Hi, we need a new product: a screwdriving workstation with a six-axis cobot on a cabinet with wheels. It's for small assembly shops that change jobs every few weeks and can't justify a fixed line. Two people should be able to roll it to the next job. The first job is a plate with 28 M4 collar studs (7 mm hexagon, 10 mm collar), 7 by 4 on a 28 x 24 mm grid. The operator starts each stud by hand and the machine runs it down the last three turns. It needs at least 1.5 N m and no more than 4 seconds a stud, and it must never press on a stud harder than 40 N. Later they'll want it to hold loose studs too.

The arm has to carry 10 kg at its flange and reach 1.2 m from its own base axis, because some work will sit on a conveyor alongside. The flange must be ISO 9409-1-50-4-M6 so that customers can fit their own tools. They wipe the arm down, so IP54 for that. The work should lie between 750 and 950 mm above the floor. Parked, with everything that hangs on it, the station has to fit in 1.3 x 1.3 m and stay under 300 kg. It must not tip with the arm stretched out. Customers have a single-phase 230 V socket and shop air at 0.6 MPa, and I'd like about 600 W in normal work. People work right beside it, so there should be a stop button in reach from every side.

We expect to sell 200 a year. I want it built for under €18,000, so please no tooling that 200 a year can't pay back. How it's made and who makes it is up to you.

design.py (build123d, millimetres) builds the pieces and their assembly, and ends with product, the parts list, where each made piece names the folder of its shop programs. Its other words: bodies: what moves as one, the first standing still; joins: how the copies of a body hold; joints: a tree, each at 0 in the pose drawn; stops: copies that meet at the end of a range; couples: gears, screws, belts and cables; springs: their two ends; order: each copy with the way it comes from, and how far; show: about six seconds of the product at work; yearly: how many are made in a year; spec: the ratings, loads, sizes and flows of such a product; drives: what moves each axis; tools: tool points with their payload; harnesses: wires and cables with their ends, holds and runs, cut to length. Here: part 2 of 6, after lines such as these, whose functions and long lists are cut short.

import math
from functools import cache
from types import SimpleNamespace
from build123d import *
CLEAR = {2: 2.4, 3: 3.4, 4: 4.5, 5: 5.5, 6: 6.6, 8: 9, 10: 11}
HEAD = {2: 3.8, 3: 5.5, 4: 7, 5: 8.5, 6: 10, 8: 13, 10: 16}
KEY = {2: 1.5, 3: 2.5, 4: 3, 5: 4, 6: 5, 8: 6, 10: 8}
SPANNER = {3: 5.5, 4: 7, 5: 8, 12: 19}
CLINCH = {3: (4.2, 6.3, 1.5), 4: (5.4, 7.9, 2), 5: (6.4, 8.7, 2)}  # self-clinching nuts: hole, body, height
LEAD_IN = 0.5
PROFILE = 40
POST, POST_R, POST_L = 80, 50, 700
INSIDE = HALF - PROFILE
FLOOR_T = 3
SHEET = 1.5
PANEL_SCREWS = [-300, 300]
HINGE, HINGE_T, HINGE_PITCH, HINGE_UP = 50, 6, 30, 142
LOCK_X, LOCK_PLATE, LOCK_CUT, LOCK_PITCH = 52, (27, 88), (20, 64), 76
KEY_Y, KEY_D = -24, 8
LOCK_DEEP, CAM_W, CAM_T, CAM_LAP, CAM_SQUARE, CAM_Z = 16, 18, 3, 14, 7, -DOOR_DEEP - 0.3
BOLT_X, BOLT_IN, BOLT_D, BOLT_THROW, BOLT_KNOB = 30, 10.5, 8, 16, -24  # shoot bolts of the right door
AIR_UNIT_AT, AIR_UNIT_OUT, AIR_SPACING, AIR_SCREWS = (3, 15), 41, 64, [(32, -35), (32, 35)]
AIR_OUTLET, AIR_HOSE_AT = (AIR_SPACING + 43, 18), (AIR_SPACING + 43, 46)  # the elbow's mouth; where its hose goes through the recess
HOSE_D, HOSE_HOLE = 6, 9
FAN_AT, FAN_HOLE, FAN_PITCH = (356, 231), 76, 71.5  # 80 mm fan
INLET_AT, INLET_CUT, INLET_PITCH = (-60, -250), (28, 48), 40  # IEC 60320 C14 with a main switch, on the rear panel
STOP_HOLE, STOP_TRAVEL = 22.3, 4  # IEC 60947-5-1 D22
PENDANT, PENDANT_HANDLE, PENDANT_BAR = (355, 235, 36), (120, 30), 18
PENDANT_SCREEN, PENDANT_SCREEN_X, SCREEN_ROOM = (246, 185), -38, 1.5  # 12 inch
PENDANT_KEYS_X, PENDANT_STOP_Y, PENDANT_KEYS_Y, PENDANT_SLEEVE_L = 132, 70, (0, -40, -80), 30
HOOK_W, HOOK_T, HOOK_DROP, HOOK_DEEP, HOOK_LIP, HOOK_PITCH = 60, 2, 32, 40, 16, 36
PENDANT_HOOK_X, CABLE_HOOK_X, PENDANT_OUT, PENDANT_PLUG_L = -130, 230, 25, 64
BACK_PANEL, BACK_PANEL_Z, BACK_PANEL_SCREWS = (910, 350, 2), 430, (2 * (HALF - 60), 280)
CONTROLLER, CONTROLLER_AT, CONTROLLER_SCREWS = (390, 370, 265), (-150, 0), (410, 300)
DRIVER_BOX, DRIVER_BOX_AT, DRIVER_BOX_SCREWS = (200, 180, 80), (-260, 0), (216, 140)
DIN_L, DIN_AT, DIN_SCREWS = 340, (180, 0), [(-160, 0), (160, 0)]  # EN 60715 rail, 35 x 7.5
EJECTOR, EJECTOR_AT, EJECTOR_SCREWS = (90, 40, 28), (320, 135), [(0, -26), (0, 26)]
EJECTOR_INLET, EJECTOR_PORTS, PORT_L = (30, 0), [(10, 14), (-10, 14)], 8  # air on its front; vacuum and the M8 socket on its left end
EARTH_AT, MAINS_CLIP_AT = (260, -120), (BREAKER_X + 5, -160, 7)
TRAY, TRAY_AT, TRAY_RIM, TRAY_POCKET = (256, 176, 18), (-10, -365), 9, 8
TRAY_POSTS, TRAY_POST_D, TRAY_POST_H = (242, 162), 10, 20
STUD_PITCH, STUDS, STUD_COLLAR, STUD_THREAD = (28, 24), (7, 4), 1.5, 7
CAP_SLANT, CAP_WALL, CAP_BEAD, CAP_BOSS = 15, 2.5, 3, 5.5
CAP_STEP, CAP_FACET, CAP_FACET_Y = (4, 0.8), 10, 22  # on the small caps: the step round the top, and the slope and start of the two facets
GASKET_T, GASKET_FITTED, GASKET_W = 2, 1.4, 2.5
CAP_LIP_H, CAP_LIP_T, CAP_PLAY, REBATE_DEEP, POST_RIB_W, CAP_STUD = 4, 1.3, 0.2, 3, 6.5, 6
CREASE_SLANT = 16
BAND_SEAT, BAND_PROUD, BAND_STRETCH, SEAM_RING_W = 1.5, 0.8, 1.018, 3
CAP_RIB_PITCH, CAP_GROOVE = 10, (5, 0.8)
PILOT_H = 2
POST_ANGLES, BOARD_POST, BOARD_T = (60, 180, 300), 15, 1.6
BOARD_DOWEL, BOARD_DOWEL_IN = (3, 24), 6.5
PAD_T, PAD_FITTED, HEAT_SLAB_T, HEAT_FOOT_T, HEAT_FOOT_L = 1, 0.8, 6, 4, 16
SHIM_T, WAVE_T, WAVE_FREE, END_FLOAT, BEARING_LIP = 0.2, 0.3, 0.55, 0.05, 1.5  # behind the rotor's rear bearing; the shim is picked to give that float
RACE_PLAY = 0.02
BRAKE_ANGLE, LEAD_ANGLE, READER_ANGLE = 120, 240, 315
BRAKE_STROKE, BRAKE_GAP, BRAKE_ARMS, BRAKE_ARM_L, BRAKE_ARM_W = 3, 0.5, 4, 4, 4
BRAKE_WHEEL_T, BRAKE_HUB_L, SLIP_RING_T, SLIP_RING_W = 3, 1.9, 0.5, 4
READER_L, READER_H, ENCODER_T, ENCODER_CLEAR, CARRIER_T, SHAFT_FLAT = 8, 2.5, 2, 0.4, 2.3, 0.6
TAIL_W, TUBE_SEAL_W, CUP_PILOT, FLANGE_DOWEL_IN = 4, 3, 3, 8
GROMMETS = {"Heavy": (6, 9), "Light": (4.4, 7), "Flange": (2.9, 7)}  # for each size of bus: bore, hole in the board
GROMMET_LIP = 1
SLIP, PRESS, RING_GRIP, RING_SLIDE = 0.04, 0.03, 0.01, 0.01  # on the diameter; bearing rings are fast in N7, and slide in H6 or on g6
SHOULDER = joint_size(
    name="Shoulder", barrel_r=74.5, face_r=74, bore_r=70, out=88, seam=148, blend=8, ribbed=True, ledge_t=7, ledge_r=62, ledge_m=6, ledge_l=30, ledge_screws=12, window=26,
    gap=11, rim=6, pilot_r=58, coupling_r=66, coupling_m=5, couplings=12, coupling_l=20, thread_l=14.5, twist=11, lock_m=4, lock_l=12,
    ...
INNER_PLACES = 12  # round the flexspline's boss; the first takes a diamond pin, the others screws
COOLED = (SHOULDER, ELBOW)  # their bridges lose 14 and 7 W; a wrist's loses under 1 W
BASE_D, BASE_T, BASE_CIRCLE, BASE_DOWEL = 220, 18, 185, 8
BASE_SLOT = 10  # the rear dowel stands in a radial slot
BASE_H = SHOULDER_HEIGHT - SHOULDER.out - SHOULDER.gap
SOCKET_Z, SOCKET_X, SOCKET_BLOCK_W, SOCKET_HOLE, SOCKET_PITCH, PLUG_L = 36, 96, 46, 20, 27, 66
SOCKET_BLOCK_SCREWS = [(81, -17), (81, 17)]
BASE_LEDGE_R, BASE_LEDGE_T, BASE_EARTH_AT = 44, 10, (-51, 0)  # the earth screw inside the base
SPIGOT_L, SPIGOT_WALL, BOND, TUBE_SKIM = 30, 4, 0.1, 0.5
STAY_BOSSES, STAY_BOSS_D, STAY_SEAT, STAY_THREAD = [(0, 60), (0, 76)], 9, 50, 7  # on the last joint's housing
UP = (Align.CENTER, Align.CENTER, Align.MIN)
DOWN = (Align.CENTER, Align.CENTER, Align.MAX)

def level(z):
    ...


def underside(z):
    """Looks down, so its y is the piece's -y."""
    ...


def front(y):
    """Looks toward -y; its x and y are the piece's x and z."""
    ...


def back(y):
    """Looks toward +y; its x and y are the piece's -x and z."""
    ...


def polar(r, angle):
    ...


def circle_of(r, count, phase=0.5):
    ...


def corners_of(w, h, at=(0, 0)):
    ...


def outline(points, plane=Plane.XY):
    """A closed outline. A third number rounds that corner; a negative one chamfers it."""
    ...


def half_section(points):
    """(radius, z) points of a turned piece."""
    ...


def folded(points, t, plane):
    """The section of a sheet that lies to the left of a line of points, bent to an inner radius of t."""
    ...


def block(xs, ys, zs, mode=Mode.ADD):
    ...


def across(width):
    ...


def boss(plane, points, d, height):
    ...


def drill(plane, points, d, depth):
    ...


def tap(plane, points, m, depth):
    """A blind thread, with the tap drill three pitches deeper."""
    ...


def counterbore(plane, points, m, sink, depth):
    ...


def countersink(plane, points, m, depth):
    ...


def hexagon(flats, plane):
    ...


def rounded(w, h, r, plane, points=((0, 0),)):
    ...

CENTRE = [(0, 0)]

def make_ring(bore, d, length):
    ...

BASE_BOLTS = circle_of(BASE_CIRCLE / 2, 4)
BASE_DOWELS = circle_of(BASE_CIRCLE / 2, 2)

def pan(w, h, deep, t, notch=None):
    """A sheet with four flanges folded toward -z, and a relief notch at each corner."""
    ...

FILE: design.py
def make_hinge_leaf(side):
    """side 1: the frame's leaf with the pin and the outer knuckles; -1: the door's."""
    axis = [(0, HINGE_T)]
    with BuildPart() as leaf:
        extrude(rounded(HINGE / 2 - 1, HINGE, 3, level(0), [(side * (HINGE / 4 + 0.5), 0)]), HINGE_T)
        if side > 0:
            boss(front(HINGE / 2), axis, 11, HINGE)
            drill(front(-10.1), axis, 12, 20.2)
            boss(front(HINGE / 2), axis, 5, HINGE)
        else:
            drill(front(-HINGE / 2), axis, 12, HINGE / 2 - 10)
            drill(back(HINGE / 2), axis, 12, HINGE / 2 - 10)
            boss(front(10), axis, 11, 20)
            drill(front(-10), axis, 5.1, 20)
        countersink(level(HINGE_T), [(side * HINGE_PITCH / 2, y) for y in across(HINGE_PITCH)], 5, HINGE_T)
    return leaf.part


def lock_body():
    """What the flush lock and the flush pull have behind the door: a cup and two M4 studs."""
    block(across(LOCK_CUT[0] - 0.6), across(LOCK_CUT[1] - 0.6), (-LOCK_DEEP, 0))
    boss(underside(0), [(0, y) for y in across(LOCK_PITCH)], 4, 7)


def make_flush_lock():
    with BuildPart() as lock:
        extrude(rounded(*LOCK_PLATE, 2, level(0)), 3)
        extrude(rounded(17, 76, 2, level(3)), -1, mode=Mode.SUBTRACT)
        extrude(rounded(15, 50, 1.5, level(2), [(0, 12)]), 1.5)
        boss(level(2), [(0, KEY_Y)], 13, 2.5)
        boss(level(2), [(0, 26)], 9, 2.5)
        lock_body()
        drill(level(4.5), [(0, KEY_Y)], KEY_D + 0.1, LOCK_DEEP + 4.5)
        drill(level(4.5), [(0, KEY_Y)], KEY_D + 2.1, 2)
        block((-1.5, 8), (KEY_Y - 7, KEY_Y + 1.5), (-LOCK_DEEP, 3 - LOCK_DEEP), Mode.SUBTRACT)  # its two walls stop the barrel's lug
    return lock.part


def make_lock_barrel():
    with BuildPart() as barrel:
        revolve(half_section([(0, CAM_Z), (6, CAM_Z), (6, -LOCK_DEEP - 0.1), (KEY_D / 2, -LOCK_DEEP - 0.1), (KEY_D / 2, 2.6), (KEY_D / 2 + 1, 2.6), (KEY_D / 2 + 1, 4.5), (0, 4.5)]))
        block((0, 5.8), across(3), (-LOCK_DEEP - 1, 2.8 - LOCK_DEEP))
        block(across(CAM_SQUARE), across(CAM_SQUARE), (CAM_Z - CAM_T + 0.3, CAM_Z))
        drill(underside(CAM_Z - CAM_T), CENTRE, 5, 10)
        block(across(1.2), across(6), (-6, 4.5), Mode.SUBTRACT)
    return barrel.part


def make_lock_cam():
    """Locked, it lies behind the right door's flange."""
    with BuildPart() as cam:
        extrude(rounded(LOCK_X + CAM_LAP + CAM_W / 2, CAM_W, 5, level(0), [((LOCK_X + CAM_LAP - CAM_W / 2) / 2, 0)]), -CAM_T)
        block(across(CAM_SQUARE + 0.1), across(CAM_SQUARE + 0.1), (-CAM_T, 0), Mode.SUBTRACT)
    return cam.part


def make_bolt_case():
    """The origin lies on the bolt's axis, in the door's edge; the bolt shoots toward +y."""
    sole = BOLT_IN - SHEET
    with BuildPart() as case:
        block(across(30), (-64, -4), (sole - 2, sole))
        block(across(12), (-64, -4), (-6, sole))
        drill(back(-4), CENTRE, BOLT_D + 0.1, 58)
        block(across(5.1), (BOLT_KNOB - BOLT_THROW - 2.5, BOLT_KNOB + 2.5), (-6, 0), Mode.SUBTRACT)
    return case.part


def make_shoot_bolt():
    with BuildPart() as bolt:
        revolve(outline([(0, -42), (BOLT_D / 2, -42), (BOLT_D / 2, BOLT_THROW - 1, -1.5), (0, BOLT_THROW - 1)]), Axis.Y)
        boss(underside(0), [(0, -BOLT_KNOB)], 5, 20)
    return bolt.part


def make_flush_pull():
    with BuildPart() as pull:
        extrude(rounded(LOCK_CUT[0] + 2, LOCK_CUT[1] + 4, 2, level(0)), 1.5)
        extrude(rounded(9, LOCK_PITCH + 9, 4, level(0)), 1.5)
        lock_body()
        extrude(rounded(LOCK_CUT[0] - 3, LOCK_CUT[1] - 5, 2, level(-0.5)), 2 - LOCK_DEEP, mode=Mode.SUBTRACT)
        extrude(rounded(LOCK_CUT[0] - 6, LOCK_CUT[1] - 5, 2, level(1.5), [(1.5, 0)]), -2, mode=Mode.SUBTRACT)  # which leaves a lip for the fingers
    return pull.part


def make_fan():
    with BuildPart() as fan:
        extrude(rounded(80, 80, 4, level(0)), -25)
        drill(level(0), CENTRE, FAN_HOLE, 1)  # the filter in front keeps fingers from the blades
        drill(level(-4), CENTRE, FAN_HOLE, 21)
        drill(level(0), corners_of(FAN_PITCH, FAN_PITCH), 4, 25)
        boss(underside(-3), CENTRE, 32, 20)
        with Locations((0, 0, -14)), PolarLocations(25, 7):
            Box(21, 22, 1.2, rotation=(35, 0, 0))
    return fan.part


# Air unit, G1/4: the origin is the middle of the regulator; x runs along the ports, y up, z out of the recess
UPRIGHT = Plane((0, 0, 0), x_dir=(1, 0, 0), z_dir=(0, 1, 0))


def make_air_unit():
    with BuildPart() as unit:
        revolve(outline([(0, -120), (21, -120, 8), (22, -34), (25, -32), (25, 24), (21, 40), (21, 46), (0, 46)]), Axis.Y)
        revolve(outline([(AIR_SPACING + r, *rest) for r, *rest in [(0, -107), (20, -107, 8), (21, -34), (24, -32), (24, 20), (9, 22), (8, 42, 4), (0, 42)]]), Axis((AIR_SPACING, 0, 0), (0, 1, 0)))
        extrude(rounded(53, 53, 8, UPRIGHT, [(0, 0), (AIR_SPACING, 0)]), 19, both=True)
        block((24, 40), across(32), (-AIR_UNIT_OUT, 22))
        block((23, 41), across(88), (-AIR_UNIT_OUT, 7 - AIR_UNIT_OUT))
        drill(level(7 - AIR_UNIT_OUT), AIR_SCREWS, 5, 7)
        extrude(rounded(11, 56, 5, level(18), [(0, -68), (AIR_SPACING, -68)]), 8, mode=Mode.SUBTRACT)
    return unit.part


def make_sight_glass():
    with BuildPart() as glass:
        extrude(rounded(11, 56, 5, level(18), [(0, -68)]), 4)
    return glass.part


def make_air_knob():
    with BuildPart() as knob:
        revolve(outline([(0, 46), (21, 46), (19, 93, 4), (0, 93)]), Axis.Y)
        drill(UPRIGHT.offset(93), circle_of(21, 12), 4, 36)
    return knob.part


def make_air_drain():
    with BuildPart() as drain:
        revolve(outline([(0, -163), (9, -163, 3), (10, -142), (13, -140), (13, -120), (0, -120)]), Axis.Y)
    return drain.part


def make_gauge():
    with BuildPart() as gauge:
        revolve(half_section([(0, 26.5), (8, 26.5), (8, 31), (22, 31, 3), (22, 53), (19, 53), (19, 50), (0, 50)]))
    return gauge.part


def make_gauge_dial():
    with BuildPart() as dial:
        boss(level(50), CENTRE, 38, 2)
        with Locations((0, 0, 52)):
            with PolarLocations(15.5, 11, -45, 297):
                Box(4, 0.8, 0.6, mode=Mode.SUBTRACT)
            with PolarLocations(5, 1, 225):
                Box(16, 1.2, 1)
    return dial.part


def make_air_inlet():
    with BuildPart() as fitting:
        revolve(outline([(-26.5, 0), (-26.5, 10), (-42, 10), (-42, 7), (-45, 7), (-45, 11), (-48, 11), (-48, 4), (-30, 4), (-30, 0)]), Axis.X)
    return fitting.part


def make_air_elbow():
    x, mouth = AIR_OUTLET
    with BuildPart() as fitting:
        boss(Plane.YZ.offset(AIR_SPACING + 26.5), CENTRE, 19, 26)
        boss(UPRIGHT, [(x, 0)], 14, mouth)
        drill(UPRIGHT.offset(mouth), [(x, 0)], HOSE_D, 14)
    return fitting.part


def make_hose_grommet():
    bore, waist, lip = HOSE_D / 2, HOSE_HOLE / 2 + 0.05, HOSE_HOLE / 2 + 1.5
    with BuildPart() as grommet:
        revolve(half_section([(bore, -SHEET - 1.5), (lip, -SHEET - 1.5, -0.8), (lip, -SHEET), (waist, -SHEET), (waist, 0), (lip, 0), (lip, 1.5, -0.8), (bore, 1.5)]))
    return grommet.part


def make_ejector():
    w, h, high = EJECTOR
    end = Plane.YZ.offset(-w / 2 - PORT_L)
    with BuildPart() as ejector:
        extrude(rounded(w, h, 3, level(0)), high)
        extrude(rounded(20, h + 24, 3, level(0)), 2)
        drill(level(2), EJECTOR_SCREWS, CLEAR[4], 2)
        boss(level(high), [EJECTOR_INLET], 12, PORT_L)
        drill(level(high + PORT_L), [EJECTOR_INLET], HOSE_D, 14)
        boss(end, EJECTOR_PORTS[:1], 12, PORT_L)
        drill(end.offset(14), EJECTOR_PORTS[:1], HOSE_D, 14)
        boss(end, EJECTOR_PORTS[1:], 8, PORT_L)
        boss(Plane.YZ.offset(w / 2), [(0, high / 2)], 16, 18)  # silencer
        extrude(rounded(36, 24, 2, level(high), [(-18, 0)]), 6)  # vacuum switch
    return ejector.part


# ---------------------------------------------------------------- Inside the cabinet

CONTROLLER_HOLES = corners_of(*CONTROLLER_SCREWS, CONTROLLER_AT)
DRIVER_BOX_HOLES = corners_of(*DRIVER_BOX_SCREWS, DRIVER_BOX_AT)
DIN_HOLES = [(DIN_AT[0] + x, DIN_AT[1] + y) for x, y in DIN_SCREWS]
EJECTOR_HOLES = [(EJECTOR_AT[0] + x, EJECTOR_AT[1] + y) for x, y in EJECTOR_SCREWS]


def make_floor():
    with BuildPart() as floor:
        add(pan(2 * INSIDE, 2 * INSIDE, PROFILE - 4, FLOOR_T, POST - PROFILE + 1))
        for side in (front(-INSIDE), Plane.YZ.offset(INSIDE)):
            drill(side, [(x, -PROFILE / 2) for x in PANEL_SCREWS], 7, 2 * INSIDE)
        drill(level(0), CONTROLLER_HOLES, CLINCH[5][0], FLOOR_T)
    return floor.part


def make_electrical_panel():
    w, h, t = BACK_PANEL
    with BuildPart() as panel:
        extrude(rounded(w, h, 5, level(0)), -t)
        drill(level(0), corners_of(*BACK_PANEL_SCREWS), 7, t)
        drill(level(0), DRIVER_BOX_HOLES + DIN_HOLES + EJECTOR_HOLES, CLINCH[4][0], t)
        drill(level(0), [EARTH_AT], 4, t)
    return panel.part


def make_control_box(size, screws, m):
    """A bought controller on its mounting flanges."""
    w, h, high = size
    with BuildPart() as box:
        extrude(rounded(w, h, 6, level(0)), high)
        block(across(screws[0] + 14), across(h - 14), (0, 2))
        drill(level(2), corners_of(*screws), CLEAR[m], 2)
        with Locations(front(-h / 2)), Locations((-w / 4, high / 2)), GridLocations(w / 24, 0, 8, 1):
            Box(w / 60, high / 2, 4, mode=Mode.SUBTRACT)
    return box.part


def make_din_rail():
    side = [(13.5, 0), (13.5, 6.5), (17.5, 6.5), (17.5, 7.5), (12.5, 7.5), (12.5, 1)]
    with BuildPart() as rail:
        extrude(outline([*side, *[(-y, z) for y, z in side[::-1]]], Plane.YZ), DIN_L / 2, both=True)
        drill(level(1), DIN_SCREWS, CLEAR[4], 1)
    return rail.part


def make_din_unit(width, height, deep):
    """A breaker, terminal block or supply that hooks behind the rail's lips."""
    with BuildPart() as unit:
        block(across(width), across(height), (3, deep - 18))
        block(across(width), across(45), (3, deep))
        block(across(width), across(35), (6.5, 7.5), Mode.SUBTRACT)
        block(across(width), across(32), (3, 7.5), Mode.SUBTRACT)
    return unit.part


def make_mains_inlet():
    with BuildPart() as inlet:
        extrude(rounded(50, INLET_CUT[1] + 8, 6, level(0)), 3)
        block(across(INLET_CUT[0] - 0.6), across(INLET_CUT[1] - 0.6), (-20, 0))
        block(across(24.5), (-20, -3.5), (-14, 3), Mode.SUBTRACT)
        extrude(outline([(-8, 3), (8, 3), (8, 7), (0, 4.5), (-8, 4)], front(19)), 11, dir=(0, -1, 0))
        drill(level(3), [(x, 0) for x in across(INLET_PITCH)], CLEAR[3], 3)
    return inlet.part


def make_stop_switch():
    with BuildPart() as switch:
        revolve(half_section([(0, -36), (10.4, -36), (10.4, -14), (11, -14), (11, 0), (30, 0), (30, 1.5), (14, 1.5), (14, 12), (6.05, 12), (6.05, -STOP_TRAVEL), (0, -STOP_TRAVEL)]))
        drill(level(2), CENTRE, 15.1, 2 + STOP_TRAVEL)
    return switch.part


def make_stop_mushroom():
    with BuildPart() as mushroom:
        revolve(half_section([(0, 0), (7.5, 0), (7.5, 2), (6, 2), (6, 17), (20, 17), (20, 26, 4), (8, 29, 20), (0, 29)]))
    return mushroom.part


def make_pendant_socket():
    with BuildPart() as socket:
        revolve(half_section([(0, -10), (10, -10), (10, 0), (11.5, 0), (11.5, 14, -1), (9.5, 14), (9.5, 4), (0, 4)]))
        extrude(hexagon(25, level(0)), 3)
    return socket.part


def make_pendant_plug():
    with BuildPart() as plug:
        revolve(half_section([(0, 4), (9.5, 4), (9.5, 14), (11.5, 14), (11.5, 5), (13.5, 5, -1), (13.5, 24, -1), (12, 24), (12, 48), (8, 54), (8, PENDANT_PLUG_L, -2), (0, PENDANT_PLUG_L)]))
    return plug.part


def make_pendant():
    """The origin lies in the middle of its case; the handle is on top and the cable's sleeve below."""
    (w, h, t), (grip_w, grip_h), stop = PENDANT, PENDANT_HANDLE, [(PENDANT_KEYS_X, PENDANT_STOP_Y)]
    with BuildPart() as pendant:
        extrude(rounded(w, h, 20, level(0)), t / 2, both=True)
        fillet(pendant.edges().filter_by(Plane.XY), 5)
        extrude(rounded(grip_w + 2 * PENDANT_BAR, 2 * (grip_h + PENDANT_BAR), 20, level(0), [(0, h / 2)]), PENDANT_BAR / 2, both=True)
        extrude(rounded(grip_w, grip_h, 8, level(0), [(0, (h + grip_h) / 2)]), t / 2, both=True, mode=Mode.SUBTRACT)
        extrude(rounded(*[v + 2 * SCREEN_ROOM for v in PENDANT_SCREEN], 2, level(t / 2), [(PENDANT_SCREEN_X, 0)]), -2, mode=Mode.SUBTRACT)
        boss(level(t / 2), [(PENDANT_KEYS_X, y) for y in PENDANT_KEYS_Y], 19, 3)
        extrude(rounded(70, 18, 6, Plane.YZ.offset(w / 2)), 6)
        boss(level(t / 2), stop, 28, 12)
        drill(level(t / 2 + 12), stop, 12.1, 12)
        drill(level(t / 2 + 2), stop, 15.1, 2 + STOP_TRAVEL)
        boss(front(-h / 2), [(PENDANT_KEYS_X, 0)], 16, PENDANT_SLEEVE_L)
    return pendant.part


def make_pendant_screen():
    with BuildPart() as screen:
        extrude(rounded(*PENDANT_SCREEN, 2, level(PENDANT[2] / 2 - 2), [(PENDANT_SCREEN_X, 0)]), 1.5)
    return screen.part


HOOK_SCREWS = [(x, 0) for x in across(HOOK_PITCH)]


def make_pendant_hook():
    """The origin lies in the rail's face, between the screws."""
    with BuildPart() as hook:
        extrude(folded([(HOOK_LIP - HOOK_DROP, HOOK_DEEP), (-HOOK_DROP, HOOK_DEEP), (-HOOK_DROP, 0), (PROFILE / 2 - 4, 0)], HOOK_T, Plane.YZ), HOOK_W / 2, both=True)
        fillet([e for e in hook.edges().filter_by(Axis.Z) if e.length < HOOK_T + 0.1 and e.center().Y > HOOK_LIP - HOOK_DROP - 1], 5)
        drill(level(HOOK_T), HOOK_SCREWS, CLEAR[6], HOOK_T)
    return hook.part


def make_cable_clip():
    """The wires run along y through the origin."""
    with BuildPart() as clip:
        extrude(rounded(20, 20, 2, level(-MAINS_CLIP_AT[2])), 2.5)
        boss(front(4), CENTRE, 10, 8)
        drill(front(-4), CENTRE, 6.6, 8)
    return clip.part


# ---------------------------------------------------------------- Tray

STUD_PLACES = [((i - (STUDS[0] - 1) / 2) * STUD_PITCH[0], (k - (STUDS[1] - 1) / 2) * STUD_PITCH[1]) for i in range(STUDS[0]) for k in range(STUDS[1])]


def make_tray():
    w, d, h = TRAY
    with BuildPart() as tray:
        extrude(rounded(w, d, 7, level(0)), h)
        extrude(rounded(w - 2 * TRAY_RIM, d - 2 * TRAY_RIM, 14, level(h)), -TRAY_POCKET, mode=Mode.SUBTRACT)
        counterbore(level(h), corners_of(*TRAY_POSTS), 4, 4.5, h)
        drill(level(h), STUD_PLACES, 4, h)
    return tray.part


def make_tray_post():
    return make_ring(CLEAR[4], TRAY_POST_D, TRAY_POST_H)


def make_collar_stud():
    with BuildPart() as stud:
        boss(level(-STUD_THREAD), CENTRE, 4, 20)
        boss(level(0), CENTRE, 10, STUD_COLLAR)
        extrude(hexagon(SPANNER[4], level(0)), 6)
    return stud.part


# ---------------------------------------------------------------- Joint modules


def slanted(z, angle):
    """A plane through the axis at z that rises toward the side branch."""
    return Plane(Pos(0, 0, z) * Rot(0, -angle, 0))


def side_face(s, branch):
    """The coupling face of a housing's side branch; its x points to the housing's output."""
    return Pos(branch, 0, s.out) * Rot(0, 90, 0)


def coupling_holes(s):
    return circle_of(s.coupling_r, s.couplings)


def lock_places(s):
    """Where two set screws enter the rim. Each crosses a slot just behind a screw's shank, and bars the way back to the keyhole."""
    aside = (s.coupling_m + s.lock_m) / 2 + 0.1
    sunk = math.sqrt(s.rim_r**2 - (aside + s.lock_m / 2) ** 2) - 0.1
    return [Rot(0, 0, 180 / s.couplings + half) * Pos(sunk, -aside, s.rim / 2) * Rot(0, 90, 0) for half in (0, 180)]


def lock_threads(s, face):
    for place in lock_places(s):
        tap(Plane(Pos(0, 0, face) * place).offset(1), CENTRE, s.lock_m, s.lock_thread)


def coupling_seat(s, face):
    """A pilot recess, and a ring of threads for the standing hexagon screws."""
    drill(face, CENTRE, 2 * s.pilot_r, PILOT_H + 0.5)
    tap(face, coupling_holes(s), s.coupling_m, s.thread_l)


def keyholes(s, plane):
    """Each screw head passes its round hole, and a twist brings the shank to the end of the slot."""
    with BuildSketch(plane) as holes:
        for k in range(s.couplings):
            angle = (k + 0.5) * 360 / s.couplings
            with BuildLine(mode=Mode.PRIVATE):
                track = CenterArc((0, 0), s.coupling_r, angle - s.twist, s.twist)
            SlotArc(track, CLEAR[s.coupling_m])
            with Locations(polar(s.coupling_r, angle - s.twist)):
                Circle(s.keyhole / 2)
    return holes.sketch


def window_height(s):
    return max(s.out, s.ledge_top + s.window / 2 + 0.5)


def crease(s):
    return slanted(s.barrel_r * math.tan(math.radians(CREASE_SLANT)) + SEAM_RING_W + 1, -CREASE_SLANT)


def housing_skin(s, branch, below=0):
    """The T: a barrel with a slanted mouth and a shallow slanted step, blended into its side branch."""
    with BuildPart() as step:
        boss(level(-20), CENTRE, 2 * s.barrel_r + 10, s.out + 20)
        drill(level(s.out), CENTRE, 2 * s.face_r, s.out + 20)
        split(bisect_by=crease(s), keep=Keep.BOTTOM)
    with BuildPart() as skin:
        with Locations(Pos(0, 0, -below) * Rot(0, 0, 180)):
            Cylinder(s.barrel_r, s.top + below, align=UP)
        boss(Plane(side_face(s, 0)), CENTRE, 2 * s.face_r, s.barrel_r + 40)
        fillet(skin.edges().filter_by(GeomType.BSPLINE), min(s.blend, branch - s.barrel_r - 0.5 - below, s.out - s.face_r - SEAM_RING_W - 1.5, 3.5))
        split(bisect_by=Plane(side_face(s, branch)), keep=Keep.BOTTOM)
        with Locations(slanted(s.seam, CAP_SLANT)):
            Box(4 * s.barrel_r, 4 * s.barrel_r, s.top, align=UP, mode=Mode.SUBTRACT)
        add(step.part, mode=Mode.SUBTRACT)
    return skin.part


def branch_pockets(s, branch):
    """The hollows between the radial ribs of the side face, down to the barrel's wall."""
    hub, wall, rib = 0.38 * s.face_r, s.barrel_r - s.bore_r, 3
    with BuildPart() as pockets:
        with BuildSketch(Plane(side_face(s, branch))):
            Circle(s.face_r - wall)
            with PolarLocations(s.face_r / 2, s.couplings, 180 / s.couplings):
                Rectangle(s.face_r, rib, mode=Mode.SUBTRACT)
            with PolarLocations(s.coupling_r + 3, s.couplings, 180 / s.couplings):
                SlotCenterToCenter(6, 2.4 * s.coupling_m, mode=Mode.SUBTRACT)
            Circle(hub + rib, mode=Mode.SUBTRACT)
            Circle(hub)
        extrude(amount=0.55 * s.barrel_r - branch)
        with Locations(Rot(0, 0, 180)):
            Cylinder(s.barrel_r - 1, s.top, align=UP, mode=Mode.SUBTRACT)
    return pockets.part


def motor_room(s):
    """The bore above the ledge, with three ribs for the cap's posts and a rebate in its mouth for the cap's lip."""
    with BuildPart() as room:
        with Locations(Rot(0, 0, 180)):
            Cylinder(s.rebate_r, s.top, align=UP)
        split(bisect_by=slanted(s.seam - REBATE_DEEP, CAP_SLANT), keep=Keep.TOP)
        with Locations(Pos(0, 0, s.ledge_top) * Rot(0, 0, 180)):
            Cylinder(s.bore_r, s.top - s.ledge_top, align=UP)
        with BuildSketch(level(s.ledge_top)):
            with PolarLocations(s.cap_post_r + 3, len(POST_ANGLES), POST_ANGLES[0]):
                SlotCenterToCenter(6, POST_RIB_W)
        extrude(amount=s.rib_top - s.ledge_top, mode=Mode.SUBTRACT)
    return room.part


def housing_casting(s, branch, stock=0, bosses=()):
    """The housing before its seats and holes are cut, with that much stock on the faces that are machined."""
    with BuildPart() as casting:
        add(housing_skin(s, branch + stock, stock))
        if bosses:
            boss(back(0), bosses, STAY_BOSS_D, STAY_SEAT)
        pilot = s.motor_d / 2 - stock
        revolve(half_section([(0, -stock), (stock - s.bore_r, -stock), (stock - s.bore_r, s.ledge_z - stock), (-pilot, s.ledge_z - stock),
                              (-pilot, s.ledge_top), (0, s.ledge_top)]), mode=Mode.SUBTRACT)
        add(motor_room(s), mode=Mode.SUBTRACT)
        add(branch_pockets(s, branch + stock), mode=Mode.SUBTRACT)
        drill(Plane.YZ.offset(s.barrel_r), [(0, window_height(s))], s.window, s.barrel_r)
    return casting.part


def ledge_holes(s):
    return circle_of(s.ledge_r, s.ledge_screws)


def make_housing(s, branch, bosses=()):
    with BuildPart() as housing:
        add(housing_casting(s, branch, bosses=bosses))
        add(make_ring(2 * s.rim_r, 2 * s.barrel_r + 2, SEAM_RING_W), mode=Mode.SUBTRACT)
        drill(level(s.ledge_top), ledge_holes(s), CLEAR[s.ledge_m], s.ledge_t)
        tap(level(s.rib_top), cap_places(s), 3, CAP_STUD + 1)
        coupling_seat(s, Plane(side_face(s, branch)))
        if bosses:
            tap(back(STAY_SEAT), bosses, 4, STAY_THREAD)
    return housing.part


def post_places(s):
    return [polar(s.post_r, angle) for angle in POST_ANGLES]


def cap_places(s):
    return [polar(s.cap_post_r, angle) for angle in POST_ANGLES]


def cap_dome(s, r, top, draft, corner, stepped=False):
    """The cap's outside or the room in it, running on below the seam. A small cap falls off to both sides in a facet."""
    low, (wide, high) = s.seam - s.barrel_r / 2, CAP_STEP
    edge = r - (top - low) * math.tan(math.radians(draft))
    crown = [(edge, top - high, corner), (edge - wide, top - high), (edge - wide - high, top)] if stepped else [(edge, top, corner)]
    with BuildPart() as dome:
        revolve(half_section([(0, low), (r, low), *crown, (0, top)]))
        if not s.ribbed:
            for side in (-1, 1):
                split(bisect_by=Plane(Pos(0, side * CAP_FACET_Y, top) * Rot(-side * CAP_FACET, 0, 0)), keep=Keep.BOTTOM)
    return dome.part


def cap_scallops(s, width, deep):
    """A drafted notch at each screw, open to the cap's edge."""
    with BuildPart() as scallops:
        with BuildSketch(level(s.top)):
            with PolarLocations(s.cap_post_r + 5, len(POST_ANGLES), POST_ANGLES[0]):
                SlotCenterToCenter(10, width)
        extrude(amount=-deep, taper=3)
    return scallops.part


def cap_seam(s):
    return slanted(s.seam + GASKET_FITTED / math.cos(math.radians(CAP_SLANT)), CAP_SLANT)


def cap_grooves(s):
    """The shallow grooves between the ribs on a large cap; they stop short of its edge and its screws."""
    (width, deep), field = CAP_GROOVE, s.barrel_r - 8
    with BuildPart() as grooves:
        with BuildSketch(Plane.XZ):
            with Locations((0, s.top - deep / 2)), GridLocations(CAP_RIB_PITCH, 0, int(2 * field / CAP_RIB_PITCH), 1):
                Trapezoid(width, deep, 45, rotation=180)
        extrude(amount=field, both=True)
        with Locations(level(s.top)):
            Cone(field - deep, field, deep, align=DOWN, mode=Mode.INTERSECT)
            with Locations(*cap_places(s)):
                Cone(6 + deep, 6, deep, align=DOWN, mode=Mode.SUBTRACT)
    return grooves.part


def mouth(r, plane=Plane.XY):
    """The slanted section of a barrel."""
    with BuildSketch(plane) as section:
        Ellipse(r / math.cos(math.radians(CAP_SLANT)), r)
    return section.sketch


def cap_lip(s):
    """It stands in the housing's rebate, which takes any push on the cap from the side."""
    seam, r = cap_seam(s), s.rebate_r - CAP_PLAY
    with BuildPart() as lip:
        loft([mouth(r, seam), mouth(r - 0.3, Plane(Pos(0, 0, -CAP_LIP_H) * Location(seam)))])
    return lip.part


def cap_outside(s):
    seam = cap_seam(s)
    with BuildPart() as cap:
        with Locations((0, 0, s.seam)):
            Cone(s.barrel_r + 1.7, s.barrel_r + 0.7, s.barrel_r)
        split(bisect_by=seam.offset(CAP_BEAD), keep=Keep.BOTTOM)
        add(cap_dome(s, s.barrel_r, s.top, 1.5, 4.5 if s.ribbed else 2.5, stepped=not s.ribbed))
        split(bisect_by=seam, keep=Keep.TOP)
        add(cap_lip(s))
        add(cap_scallops(s, HEAD[3] + 1.1, CAP_BOSS - 2), mode=Mode.SUBTRACT)
        drill(level(s.top), cap_places(s), CLEAR[3], CAP_BOSS)
        if s.ribbed:
            add(cap_grooves(s), mode=Mode.SUBTRACT)
    return cap.part


def cap_room(s):
    with BuildPart() as room:
        add(cap_dome(s, s.rebate_r - CAP_PLAY - CAP_LIP_T, s.top - CAP_WALL, 0.6, 0))
        fillet([edge for edge in room.faces().filter_by(GeomType.CONE).edges() if edge.bounding_box().min.Z > s.seam], 2)
        add(cap_scallops(s, HEAD[3] + 5.1, CAP_BOSS), mode=Mode.SUBTRACT)
    return room.part


def make_cap(s):
    with BuildPart() as cap:
        add(cap_outside(s))
        add(cap_room(s), mode=Mode.SUBTRACT)
    return cap.part


def make_cap_gasket(s):
    """Self-adhesive closed-cell foam, at its free thickness; the cap squeezes it by 30%."""
    with BuildPart() as gasket:
        extrude(mouth(s.barrel_r), GASKET_T)
        extrude(mouth(s.rebate_r), GASKET_T, mode=Mode.SUBTRACT)
    return gasket.part


def make_seam_ring(s):
    """When warmth eases its fit, the band keeps it on its seat."""
    return make_ring(2 * s.rim_r - 0.08, 2 * (s.face_r + BAND_PROUD), SEAM_RING_W)


def make_band(s):
    return make_ring(math.floor(2 * s.rim_r / BAND_STRETCH), 2 * (s.face_r + BAND_PROUD), s.gap - 0.3)


def coupling_rim(s, face):
    """The half section of a pilot and a keyhole rim that stand on a coupling face at that height."""
    pilot = s.pilot_r - SLIP
    return [(pilot, face - PILOT_H, -LEAD_IN), (pilot, face), (s.rim_r, face), (s.rim_r, face + s.rim)]


def inner_holes(s):
    return circle_of(s.inner_r, INNER_PLACES, 0)[1:]


def inner_dowels(s):
    return [(s.inner_r, 0)]


def flange_screw_seat(s):
    return s.roller_w + s.boss_t - 0.5 - s.inner_l


def make_output_flange(s):
    """Its spigot centres the roller bearing, and a long neck beyond that the flexspline and the cable tube."""
    low, hub, spigot, seat = -s.gap - PILOT_H, s.roller_pitch / 2 - 2, (s.roller_bore - SLIP) / 2, (s.tube_d + SLIP) / 2
    neck, top = (s.cup_bore - SLIP) / 2, s.roller_w + CUP_PILOT
    with BuildPart() as flange:
        revolve(half_section([(s.tube_bore / 2, low, 1.5), *coupling_rim(s, -s.gap), (hub, s.rim - s.gap), (hub, 0), (spigot, 0), (spigot, 6, -LEAD_IN),
                              (neck, 6), (neck, top, -LEAD_IN), (seat, top, -LEAD_IN), (seat, s.tube_z), (s.tube_bore / 2, s.tube_z)]))
        extrude(keyholes(s, level(-s.gap)), s.rim, mode=Mode.SUBTRACT)
        lock_threads(s, -s.gap)
        counterbore(underside(low), inner_holes(s), s.inner_m, flange_screw_seat(s) - low, -low)
        drill(level(0), inner_dowels(s), s.inner_m - PRESS, -low)
    return flange.part


def make_cable_tube(s):
    bore, r, length = s.tube_bore / 2, s.journal_d / 2, s.ring_top - s.tube_z
    with BuildPart() as tube:
        revolve(half_section([(bore, 0), (r, 0), (r, length - 0.4), (r - 0.2, length), (bore, length)]))
    return tube.part


def outer_holes(s):
    return circle_of(s.outer_r, s.ring_screws)


def spline_holes(s):
    return circle_of(s.spline_r, s.spline_screws)


def spline_dowels(s):
    return [(s.spline_r, 0)]


def make_roller_outer(s):
    with BuildPart() as ring:
        add(make_ring(s.roller_pitch + 0.1, s.roller_d, s.roller_w))
        counterbore(underside(0), outer_holes(s), s.ring_m, s.ring_m, s.roller_w)
    return ring.part


def make_roller_inner(s):
    with BuildPart() as ring:
        add(make_ring(s.roller_bore, s.roller_pitch, s.roller_w))
        drill(level(s.roller_w), inner_holes(s), CLEAR[s.inner_m], s.roller_w)
        drill(level(s.roller_w), inner_dowels(s), s.inner_m + SLIP, s.roller_w)
    return ring.part


def make_gear_case(s):
    low, bore, roller, spline = s.roller_w - 5, s.cup_d / 2 + 1.5, (s.roller_d + SLIP) / 2, (s.spline_d + SLIP) / 2
    with BuildPart() as case:
        revolve(half_section([(roller, low, -LEAD_IN), (s.case_r, low, -LEAD_IN), (s.case_r, s.case_top, -LEAD_IN), (spline, s.case_top, -LEAD_IN),
                              (spline, s.spline_z), (bore, s.spline_z), (bore, s.roller_w), (roller, s.roller_w)]))
        tap(underside(s.roller_w), outer_holes(s), s.ring_m, s.ring_m + s.outer_l - s.roller_w + 1.5)
        tap(level(s.spline_z), spline_holes(s), s.ring_m, s.spline_l - s.spline_w + 1.5)
        drill(level(s.spline_z), spline_dowels(s), s.ring_m - PRESS, s.spline_dowel_l - s.spline_w + 1.5)
        tap(level(s.case_top), ledge_holes(s), s.ledge_m, s.ledge_l - s.ledge_top + s.case_top + 1.5)
    return case.part

def make_circular_spline(s):
    with BuildPart() as spline:
        add(make_ring(s.cup_d + 0.2, s.spline_d, s.spline_w))
        drill(level(s.spline_w), spline_holes(s), CLEAR[s.ring_m], s.spline_w)
        drill(level(s.spline_w), spline_dowels(s), s.ring_m + SLIP, s.spline_w)
    return spline.part


def make_flexspline(s):
    r, hub, bore = s.cup_d / 2, s.inner_r + s.inner_m, s.cup_bore / 2
    with BuildPart() as cup:
        revolve(half_section([(bore, 0), (hub, 0), (hub, 1.5), (r, 1.5, 1.5), (r, s.cup_l), (r - 0.8, s.cup_l), (r - 0.8, 2.3, 0.7), (hub, 2.3), (hub, s.boss_t), (bore, s.boss_t)]))
        drill(level(s.boss_t), inner_holes(s), s.inner_m, s.boss_t)
        drill(level(s.boss_t), inner_dowels(s), s.inner_m + SLIP, s.boss_t)
    return cup.part


def make_wave_generator(s):
    d = s.cup_d - 1.8
    with BuildPart() as cam:
        add(make_ring(s.hub_d, d, s.spline_w))
        block(((s.hub_d + SLIP) / 2 - SHAFT_FLAT, s.hub_d / 2 + 1), across(s.hub_d / 2), (0, s.spline_w))
        race = make_ring(0.76 * d, 0.94 * d, 1)
        with Locations((0, 0, 0), (0, 0, s.spline_w - 1)):
            add(race, mode=Mode.SUBTRACT)
        with Locations(underside(0)):
            add(make_ring(s.tube_seal_d, s.tube_seal_d + 6, TUBE_SEAL_W))
    return cam.part


def make_motor_case(s):
    spline, outer, stator, ball = (s.spline_d + SLIP) / 2, s.motor_d / 2 - SLIP, (s.stator_d + BOND) / 2, (s.ball_d - RING_GRIP) / 2
    with BuildPart() as case:
        revolve(half_section([(spline, s.case_top, -LEAD_IN), (s.case_r, s.case_top, -LEAD_IN), (s.case_r, s.ledge_z, -LEAD_IN), (outer, s.ledge_z),
                              (outer, s.motor_top, -0.3), (stator, s.motor_top, -0.3), (stator, s.stator_z), (stator - 1.5, s.stator_z), (stator - 1.5, s.wall_top),
                              (ball, s.wall_top, -LEAD_IN), (ball, s.front_bearing_z), (s.seal_d / 2, s.front_bearing_z), (s.seal_d / 2, s.wall_z, -0.3), (spline, s.wall_z)]))
        drill(level(s.ledge_z), ledge_holes(s), CLEAR[s.ledge_m], s.ledge_z - s.case_top)
        tap(level(s.motor_top), post_places(s), 3, 9)
    return case.part


def make_stator(s):
    """Eighteen wound teeth in a laminated yoke."""
    yoke, bore = s.stator_d / 2 - 2.5, s.stator_bore / 2
    with BuildPart() as stator:
        with BuildSketch():
            Circle(s.stator_d / 2)
            Circle(bore, mode=Mode.SUBTRACT)
            with PolarLocations((yoke + bore - 1) / 2, 18):
                Rectangle(yoke - bore + 1, 1.2, mode=Mode.SUBTRACT)
        extrude(amount=s.stator_l)
    return stator.part


def make_rotor(s):
    """Sixteen magnets on a steel sleeve."""
    r = s.stator_bore / 2 - 0.6
    with BuildPart() as rotor:
        with BuildSketch():
            Circle(r)
            Circle((s.ball_bore + 2 + BOND) / 2, mode=Mode.SUBTRACT)
            with PolarLocations(r, 16):
                Rectangle(4, 1, mode=Mode.SUBTRACT)
        extrude(amount=s.stator_l - 2)
    return rotor.part


def make_rotor_shaft(s, stock=0):
    """With stock on its seats, it is the turned blank, which has no flat yet."""
    bore, hub, seat, core = s.tube_d / 2 + 0.5, (s.hub_d - SLIP) / 2, s.seat_d / 2 + stock, s.ball_bore / 2 + 1
    low, spigot, top = s.spline_z + 0.3, (s.carrier_bore - SLIP) / 2, s.tail_z - 0.3
    with BuildPart() as shaft:
        revolve(half_section([(bore, low), (hub, low, -0.3), (hub, s.spline_top), (seat, s.spline_top, -0.2), (seat, s.wall_top),
                              (core + 0.4, s.wall_top), (core + 0.4, s.stator_z + 1), (core, s.stator_z + 1), (core, s.rear_bearing_z, -0.3),
                              (seat, s.rear_bearing_z), (seat, s.carrier_z, -0.2), (spigot, s.carrier_z), (spigot, top, -0.3), (bore, top)]))
        if not stock:
            block((s.hub_d / 2 - SHAFT_FLAT, s.hub_d), across(s.hub_d), (s.spline_z, s.spline_top), Mode.SUBTRACT)
    return shaft.part


def make_lip_seal(bore, d, width):
    r, lip = d / 2 + 0.05, bore / 2
    with BuildPart() as seal:
        revolve(half_section([(lip, 0), (lip + 0.5, 0), (lip + 0.9, width - 1.3), (r - 0.9, width - 1.3), (r - 0.9, 0), (r, 0), (r, width - 0.5), (lip + 0.5, width - 0.5), (lip, 0.6)]))
    return seal.part


def solenoid_place(s):
    """On the bolt's axis, in the solenoid's front face; x points outward."""
    return Rot(0, 0, BRAKE_ANGLE) * Pos(s.guide_r + 0.4, 0, s.bolt_z)


def solenoid_ears(s):
    return [(3, y) for y in across(s.solenoid[1] + 6)]


def solenoid_holes(s):
    return [tuple((solenoid_place(s) * Pos(*ear)).position)[:2] for ear in solenoid_ears(s)]


def solenoid_bed(s):
    _, width, height = s.solenoid
    return rounded(s.motor_d / 2, width + 0.4, 2.1, Plane(solenoid_place(s)).offset(-height / 2 - 0.1), [(s.motor_d / 4 - 0.2, 0)])


def rear_plate_blank(s):
    """As turned, with a wall all round the brake wheel. The rear bearing slides in it, and its lip takes the gear's thrust through shim and wave washer."""
    spigot, outer, ball, lip = (s.stator_d + BOND - SLIP) / 2, s.motor_d / 2 - 0.2, (s.ball_d + RING_SLIDE) / 2, s.ball_d / 2 - BEARING_LIP
    seat, wall, crest = s.shim_z + SHIM_T + WAVE_T + END_FLOAT, s.guide_r - s.guide_l, s.bolt_z + s.bolt_d / 2 + 2
    with BuildPart() as blank:
        revolve(half_section([(ball, s.rear_bearing_z, -LEAD_IN), (spigot, s.rear_bearing_z, -LEAD_IN), (spigot, s.motor_top), (outer, s.motor_top), (outer, s.plate_top),
                              (s.guide_r, s.plate_top), (s.guide_r, crest), (wall, crest), (wall, s.plate_top), (lip, s.plate_top), (lip, seat), (ball, seat)]))
    return blank.part


def make_rear_plate(s):
    """A lug is left of the wall: its reamed bore guides the brake's bolt right up to the wheel, and takes the side load."""
    top, t = level(s.plate_top), s.plate_top - s.rear_bearing_z
    with BuildPart() as plate:
        add(rear_plate_blank(s))
        with BuildSketch(top):
            Circle(s.guide_r + 1)
            with PolarLocations(s.guide_r, 1, BRAKE_ANGLE):
                Rectangle(s.guide_r, s.guide_w, mode=Mode.SUBTRACT)
        extrude(amount=BOARD_POST, mode=Mode.SUBTRACT)
        extrude(solenoid_bed(s), BOARD_POST, mode=Mode.SUBTRACT)
        drill(Plane(solenoid_place(s) * Rot(0, 90, 0)), CENTRE, s.bolt_d + SLIP, s.guide_l + 2)
        drill(top, post_places(s), 3.2, t)
        drill(top, [polar(s.lead_r, LEAD_ANGLE)], s.lead_hole - 0.5, t)
        drill(top, solenoid_holes(s), 2, t)
        drill(top, board_dowels(s), BOARD_DOWEL[0] - PRESS, t)
        if s in COOLED:
            drill(top, heat_screws(s), 3, t)
    return plate.part


def ball_train(s, play=0):
    with BuildPart() as train:
        with Locations((0, 0, s.ball_w / 2)):
            Torus((s.ball_bore + s.ball_d) / 4, s.ball_w / 4 + play)
    return train.part


def make_ball_inner(s):
    with BuildPart() as ring:
        add(make_ring(s.ball_bore, s.ball_split, s.ball_w))
        add(ball_train(s, RACE_PLAY), mode=Mode.SUBTRACT)
    return ring.part


def make_ball_outer(s):
    with BuildPart() as ring:
        add(make_ring(s.ball_split + 0.2, s.ball_d, s.ball_w))
        add(ball_train(s))
    return ring.part


def make_shim(s):
    return make_ring(*s.washer, SHIM_T)


def make_wave_washer(s):
    """At its free height; the rear plate presses its crests nearly flat."""
    steps, rise = 8 * s.waves, (WAVE_FREE - WAVE_T) / 2
    with BuildPart() as washer:
        rims = [Edge.make_spline([Vector(*polar(d / 2, 360 * k / steps), rise + polar(rise, 360 * s.waves * k / steps)[0]) for k in range(steps)], periodic=True) for d in s.washer]
        extrude(Face.make_surface_from_curves(*rims), WAVE_T, dir=(0, 0, 1))
    return washer.part


def heat_screws(s):
    return [(x, s.heat_y[0] - HEAT_FOOT_L + 5) for x in s.heat_screw_x]


def heat_face(s, plane):
    """It lies under the six transistors of the bridge, clear of the motor's magnet ring."""
    (x0, x1), (y0, y1) = s.heat_x, s.heat_y
    with BuildSketch(plane) as face:
        with Locations(((x0 + x1) / 2, (y0 + y1) / 2)):
            Rectangle(x1 - x0, y1 - y0)
        Circle(s.register_d / 2 + 4, mode=Mode.SUBTRACT)
    return face.sketch


def make_heat_block(s):
    """It leads the bridge's heat into the rear plate, and so through the motor case into the housing. Its top reaches over the brake wheel."""
    top, end, near = s.board_z - PAD_FITTED, s.heat_x[0], s.heat_y[0]
    outer, inner, toe = s.heat_screw_x[0] - 4, -s.wheel_r - 1, near - HEAT_FOOT_L
    with BuildPart() as heat:
        extrude(heat_face(s, level(s.plate_top)), top - s.plate_top)
        block((inner, 0), (0, s.board_r), (s.plate_top, top - HEAT_SLAB_T), Mode.SUBTRACT)
        extrude(outline([(end, near), (outer, near + end - outer, s.heat_cove), (outer, toe), (inner, toe), (inner, near)], level(s.plate_top)), HEAT_FOOT_T, dir=(0, 0, 1))
        drill(level(s.plate_top + HEAT_FOOT_T), heat_screws(s), CLEAR[3], HEAT_FOOT_T)
    return heat.part


def make_gap_pad(s):
    """Insulating silicone of 5 W/m K, at its free thickness; the board squeezes it by a fifth."""
    with BuildPart() as pad:
        extrude(heat_face(s, level(0)), PAD_T)
    return pad.part


def make_lead_bush(s):
    r, low = (s.lead_hole - 0.5) / 2 + 0.1, s.rear_bearing_z - s.plate_top
    with BuildPart() as bush:
        revolve(half_section([(r - 0.6, low), (r, low), (r, 0), (r + 0.4, 0), (r + 0.4, 0.4), (r - 0.6, 0.4)]))
    return bush.part


def make_encoder_hub(s):
    """It carries the motor's magnet ring, holds the cable tube's rear bearing and keeps the brake wheel on the shaft."""
    bore, outer, register, seat, shoulder = s.carrier_bore / 2, s.ball_bore / 2 + 2, s.register_d / 2, (s.tail_d - RING_GRIP) / 2, CARRIER_T + TAIL_W
    with BuildPart() as hub:
        revolve(half_section([(bore, 0), (outer, 0), (outer, shoulder), (register, shoulder), (register, shoulder + 1.5), (seat, shoulder + 1.5, -0.3), (seat, CARRIER_T), (bore, CARRIER_T)]))
    return hub.part


def make_motor_encoder_ring(s):
    return make_ring(s.register_d + SLIP, s.register_d + 6, ENCODER_T)


def make_output_encoder_ring(s):
    """It stands clear of the tube's bearing, which slides on the tube, so no thrust reaches it."""
    return make_ring(s.tube_d + SLIP, s.tail_d - 0.8, ENCODER_T - ENCODER_CLEAR)


def make_tube_bearing(s, outer):
    return make_ring(s.tube_d + 3, s.tail_d, TAIL_W) if outer else make_ring(s.tube_d, s.tube_d + 2.9, TAIL_W)


def brake_wheel_blank(s, stock=0):
    bore, nose = s.wheel_bore / 2 - stock, s.ball_split / 2
    with BuildPart() as blank:
        revolve(half_section([(bore, -BRAKE_HUB_L, -0.3 - stock), (nose, -BRAKE_HUB_L), (nose, 0, 0.5), (s.wheel_r, 0), (s.wheel_r, BRAKE_WHEEL_T), (bore, BRAKE_WHEEL_T)]))
    return blank.part


def make_brake_wheel(s):
    """An open star, so that the bolt has time to drop right in at full speed; the flanks are undercut to lie along the bolt.
    It sits on a tolerance ring, which holds three times the load but slips when the bolt stops it."""
    root = s.wheel_r - BRAKE_ARM_L
    flare = math.tan(math.asin((s.bolt_d + BRAKE_ARM_W) / 2 / root))
    arm = outline([(root + x, side * (BRAKE_ARM_W / 2 + x * flare)) for x, side in ((-1, -1), (8, -1), (8, 1), (-1, 1))])
    with BuildPart() as wheel:
        add(brake_wheel_blank(s))
        with BuildSketch() as windows:
            Circle(s.wheel_r + 2)
            Circle(root, mode=Mode.SUBTRACT)
            with PolarLocations(0, BRAKE_ARMS):
                add(arm, mode=Mode.SUBTRACT)
            fillet([v for v in windows.vertices() if math.hypot(v.X, v.Y) < root + 0.1], 1.55)
        extrude(amount=BRAKE_WHEEL_T, mode=Mode.SUBTRACT)
    return wheel.part


def brake_wheel_place(s):
    """With a window before the bolt."""
    return Pos(0, 0, s.wheel_z) * Rot(0, 0, BRAKE_ANGLE + 180 / BRAKE_ARMS)


def make_brake_solenoid(s):
    (length, width, height), sole = s.solenoid, s.plate_top - s.bolt_z
    with BuildPart() as solenoid:
        extrude(rounded(length, width, 2, level(0), [(length / 2, 0)]), height / 2, both=True)
        block((0.5, 6), across(width + 11), (sole, sole + 1.5))
        drill(level(sole + 1.5), solenoid_ears(s), CLEAR[2], 1.5)
        drill(Plane.YZ.offset(length - 2), CENTRE, s.bolt_d + 0.2, length - 2)
        drill(Plane.YZ.offset(length - 2), CENTRE, s.bolt_d + 1.7, 2 + BRAKE_STROKE)
    return solenoid.part


def make_brake_pin(s):
    r, tip, end = s.bolt_d / 2, -s.guide_l - 0.4, s.solenoid[0] - 2
    with BuildPart() as pin:
        revolve(outline([(tip, 0), (tip, r, -0.3), (end - 2, r), (end - 2, r + 0.75), (end, r + 0.75), (end, 0)]), Axis.X)
    return pin.part


def make_encoder_reader():
    """It hangs under the board and sees both magnet rings."""
    with BuildPart() as reader:
        block(across(READER_L), across(READER_L), (1 - READER_H, 0))
        for side in (-1, 1):
            block((side * 0.4, side * READER_L / 2), across(5), (-READER_H, 0))
    return reader.part


def make_bus_grommet(bus):
    """It sits in the board and squeezes the sleeved bus, so that neither twist nor pull reaches the terminals."""
    bore, r = (d / 2 for d in GROMMETS[bus])
    lip, top = r + GROMMET_LIP, BOARD_T + GROMMET_LIP
    with BuildPart() as grommet:
        revolve(half_section([(bore, -GROMMET_LIP), (lip, -GROMMET_LIP, -0.5), (lip, 0), (r + 0.05, 0), (r + 0.05, BOARD_T), (lip, BOARD_T), (lip, top, -0.5), (bore, top)]))
    return grommet.part


def make_hex_post(length, stud):
    with BuildPart() as post:
        extrude(hexagon(4.75, Plane.XY.rotated((0, 0, 30))), length)
        boss(underside(0), CENTRE, 3, stud)
        drill(level(length), CENTRE, 3, 8)
    return post.part


def board_slots(s):
    """Wire ways in the board's edge: angle, the radius of the round end, width."""
    return [(0, s.side_r, GROMMETS[s.side_bus][1]), (BRAKE_ANGLE, s.board_r - 2, 4), (LEAD_ANGLE, s.lead_r, s.lead_hole)]


PLUG_REFS = {"tube power": "J1", "side power": "J2", "tube data": "J3", "side data": "J4", "motor": "J5", "brake": "J6"}
TOOL_PLUGS = {"bus": (0, 0), "socket": (0, 13)}
TOOL_NETS = ("GND", "+12V", "DO0", "DO1", "DI0", "DI1", "AI0", "AI1")


def plug_places(s):
    """The bus ends round the hollow shaft and before the way to the side branch; its screw terminals face their grommets."""
    return {"tube power": (2, s.tube_power_y), "tube data": (0, -s.tube_d / 2 - 11), "side power": (s.side_power_x, 0), "side data": (s.side_r - 8, -10),
            "motor": s.motor_plug, "brake": polar(s.board_r - 5.5, BRAKE_ANGLE - 16)}


def board_dowels(s):
    """They keep the reader in its place over the magnet rings."""
    return [polar(s.stator_d / 2 - 3, angle) for angle in s.dowel_angles]


def reader_place(s):
    return Rot(0, 0, READER_ANGLE) * Pos(s.register_d / 2 - 0.6, 0)


def make_drive_board(s):
    with BuildPart() as board:
        with BuildSketch():
            Circle(s.board_r)
            Circle(GROMMETS[s.tube_bus][1] / 2, mode=Mode.SUBTRACT)
            for angle, r, width in board_slots(s):
                with PolarLocations(r + 15, 1, angle):
                    SlotCenterToCenter(30, width, mode=Mode.SUBTRACT)
            with Locations(*cap_places(s)):
                Circle(POST_RIB_W / 2, mode=Mode.SUBTRACT)
        extrude(amount=BOARD_T)
        drill(level(BOARD_T), post_places(s), 3.2, BOARD_T)
        drill(level(BOARD_T), board_dowels(s), BOARD_DOWEL[0] + SLIP, BOARD_T)
    return board.part


# ---------------------------------------------------------------- Base, links and tool flange


def make_base():
    s = SHOULDER
    with BuildPart() as base:
        revolve(half_section([(BASE_LEDGE_R, 0), (BASE_D / 2, 0, -LEAD_IN), (BASE_D / 2, BASE_T, -2), (s.face_r + 0.5, BASE_T), (s.face_r + 0.5, BASE_H, -LEAD_IN),
                              (s.pilot_r, BASE_H, -LEAD_IN), (s.pilot_r, BASE_LEDGE_T), (BASE_LEDGE_R, BASE_LEDGE_T)]))
        drill(level(BASE_LEDGE_T), [BASE_EARTH_AT], 5, BASE_LEDGE_T)  # the lug's seat is masked for anodising
        coupling_seat(s, level(BASE_H))
        drill(level(BASE_T), BASE_BOLTS, CLEAR[10], BASE_T)
        drill(level(BASE_T), BASE_DOWELS[1:], BASE_DOWEL + SLIP, BASE_T)
        with BuildSketch(), Locations(BASE_DOWELS[0]):
            SlotOverall(BASE_SLOT, BASE_DOWEL + SLIP, rotation=90)
        extrude(amount=BASE_T, mode=Mode.SUBTRACT)
        counterbore(underside(0), SOCKET_BLOCK_SCREWS, 4, 6, BASE_T)
        drill(Plane.YZ.offset(SOCKET_X), [(0, SOCKET_Z)], SOCKET_HOLE, SOCKET_X)
    return base.part


SOCKET_SCREWS = corners_of(SOCKET_PITCH, SOCKET_PITCH, (0, SOCKET_Z))


def make_socket_block():
    face = Plane.YZ.offset(SOCKET_X)
    with BuildPart() as body:
        with BuildSketch(level(BASE_T)):
            with Locations((SOCKET_X - 20, 0)):
                RectangleRounded(40, SOCKET_BLOCK_W, 3)
            Circle(SHOULDER.face_r + 0.7, mode=Mode.SUBTRACT)
        extrude(amount=2 * (SOCKET_Z - BASE_T))
        drill(face, [(0, SOCKET_Z)], SOCKET_HOLE, 30)
        tap(face, SOCKET_SCREWS, 3, 7)
        tap(underside(BASE_T), SOCKET_BLOCK_SCREWS, 4, 10)
    return body.part


def make_base_socket():
    with BuildPart() as socket:
        extrude(rounded(34, 34, 3, level(0)), 2.5)
        boss(level(-10), CENTRE, SOCKET_HOLE - 0.5, 24)
        drill(level(2.5), corners_of(SOCKET_PITCH, SOCKET_PITCH), CLEAR[3], 2.5)
    return socket.part


def make_base_plug():
    with BuildPart() as plug:
        revolve(half_section([(0, 14), (SOCKET_HOLE / 2 - 0.25, 14), (SOCKET_HOLE / 2 - 0.25, 6), (16, 6, -1), (16, 22, -1), (13, 22), (13, 40), (10, 46), (10, PLUG_L, -2), (0, PLUG_L)]))
        drill(level(22), circle_of(16.5, 16), 3, 16)
        extrude(rounded(30, 16, 3, level(49)), 9)
        clamp_screws = [(x, 53.5) for x in across(21)]
        drill(front(-8), clamp_screws, HEAD[3] + 1, 2)
        boss(front(-6), clamp_screws, HEAD[3], 2)
        drill(front(-8), clamp_screws, KEY[3], 1)
    return plug.part


def tube_seat_r(tube):
    """The ends of a link's tube are bored true."""
    return tube[0] / 2 - tube[1] + TUBE_SKIM


def link_side(tube, side):
    """The outside of a link's tube toward +y (1) or -y (-1), where a pin clocks each fitting."""
    return (back if side > 0 else front)(side * tube[0] / 2)
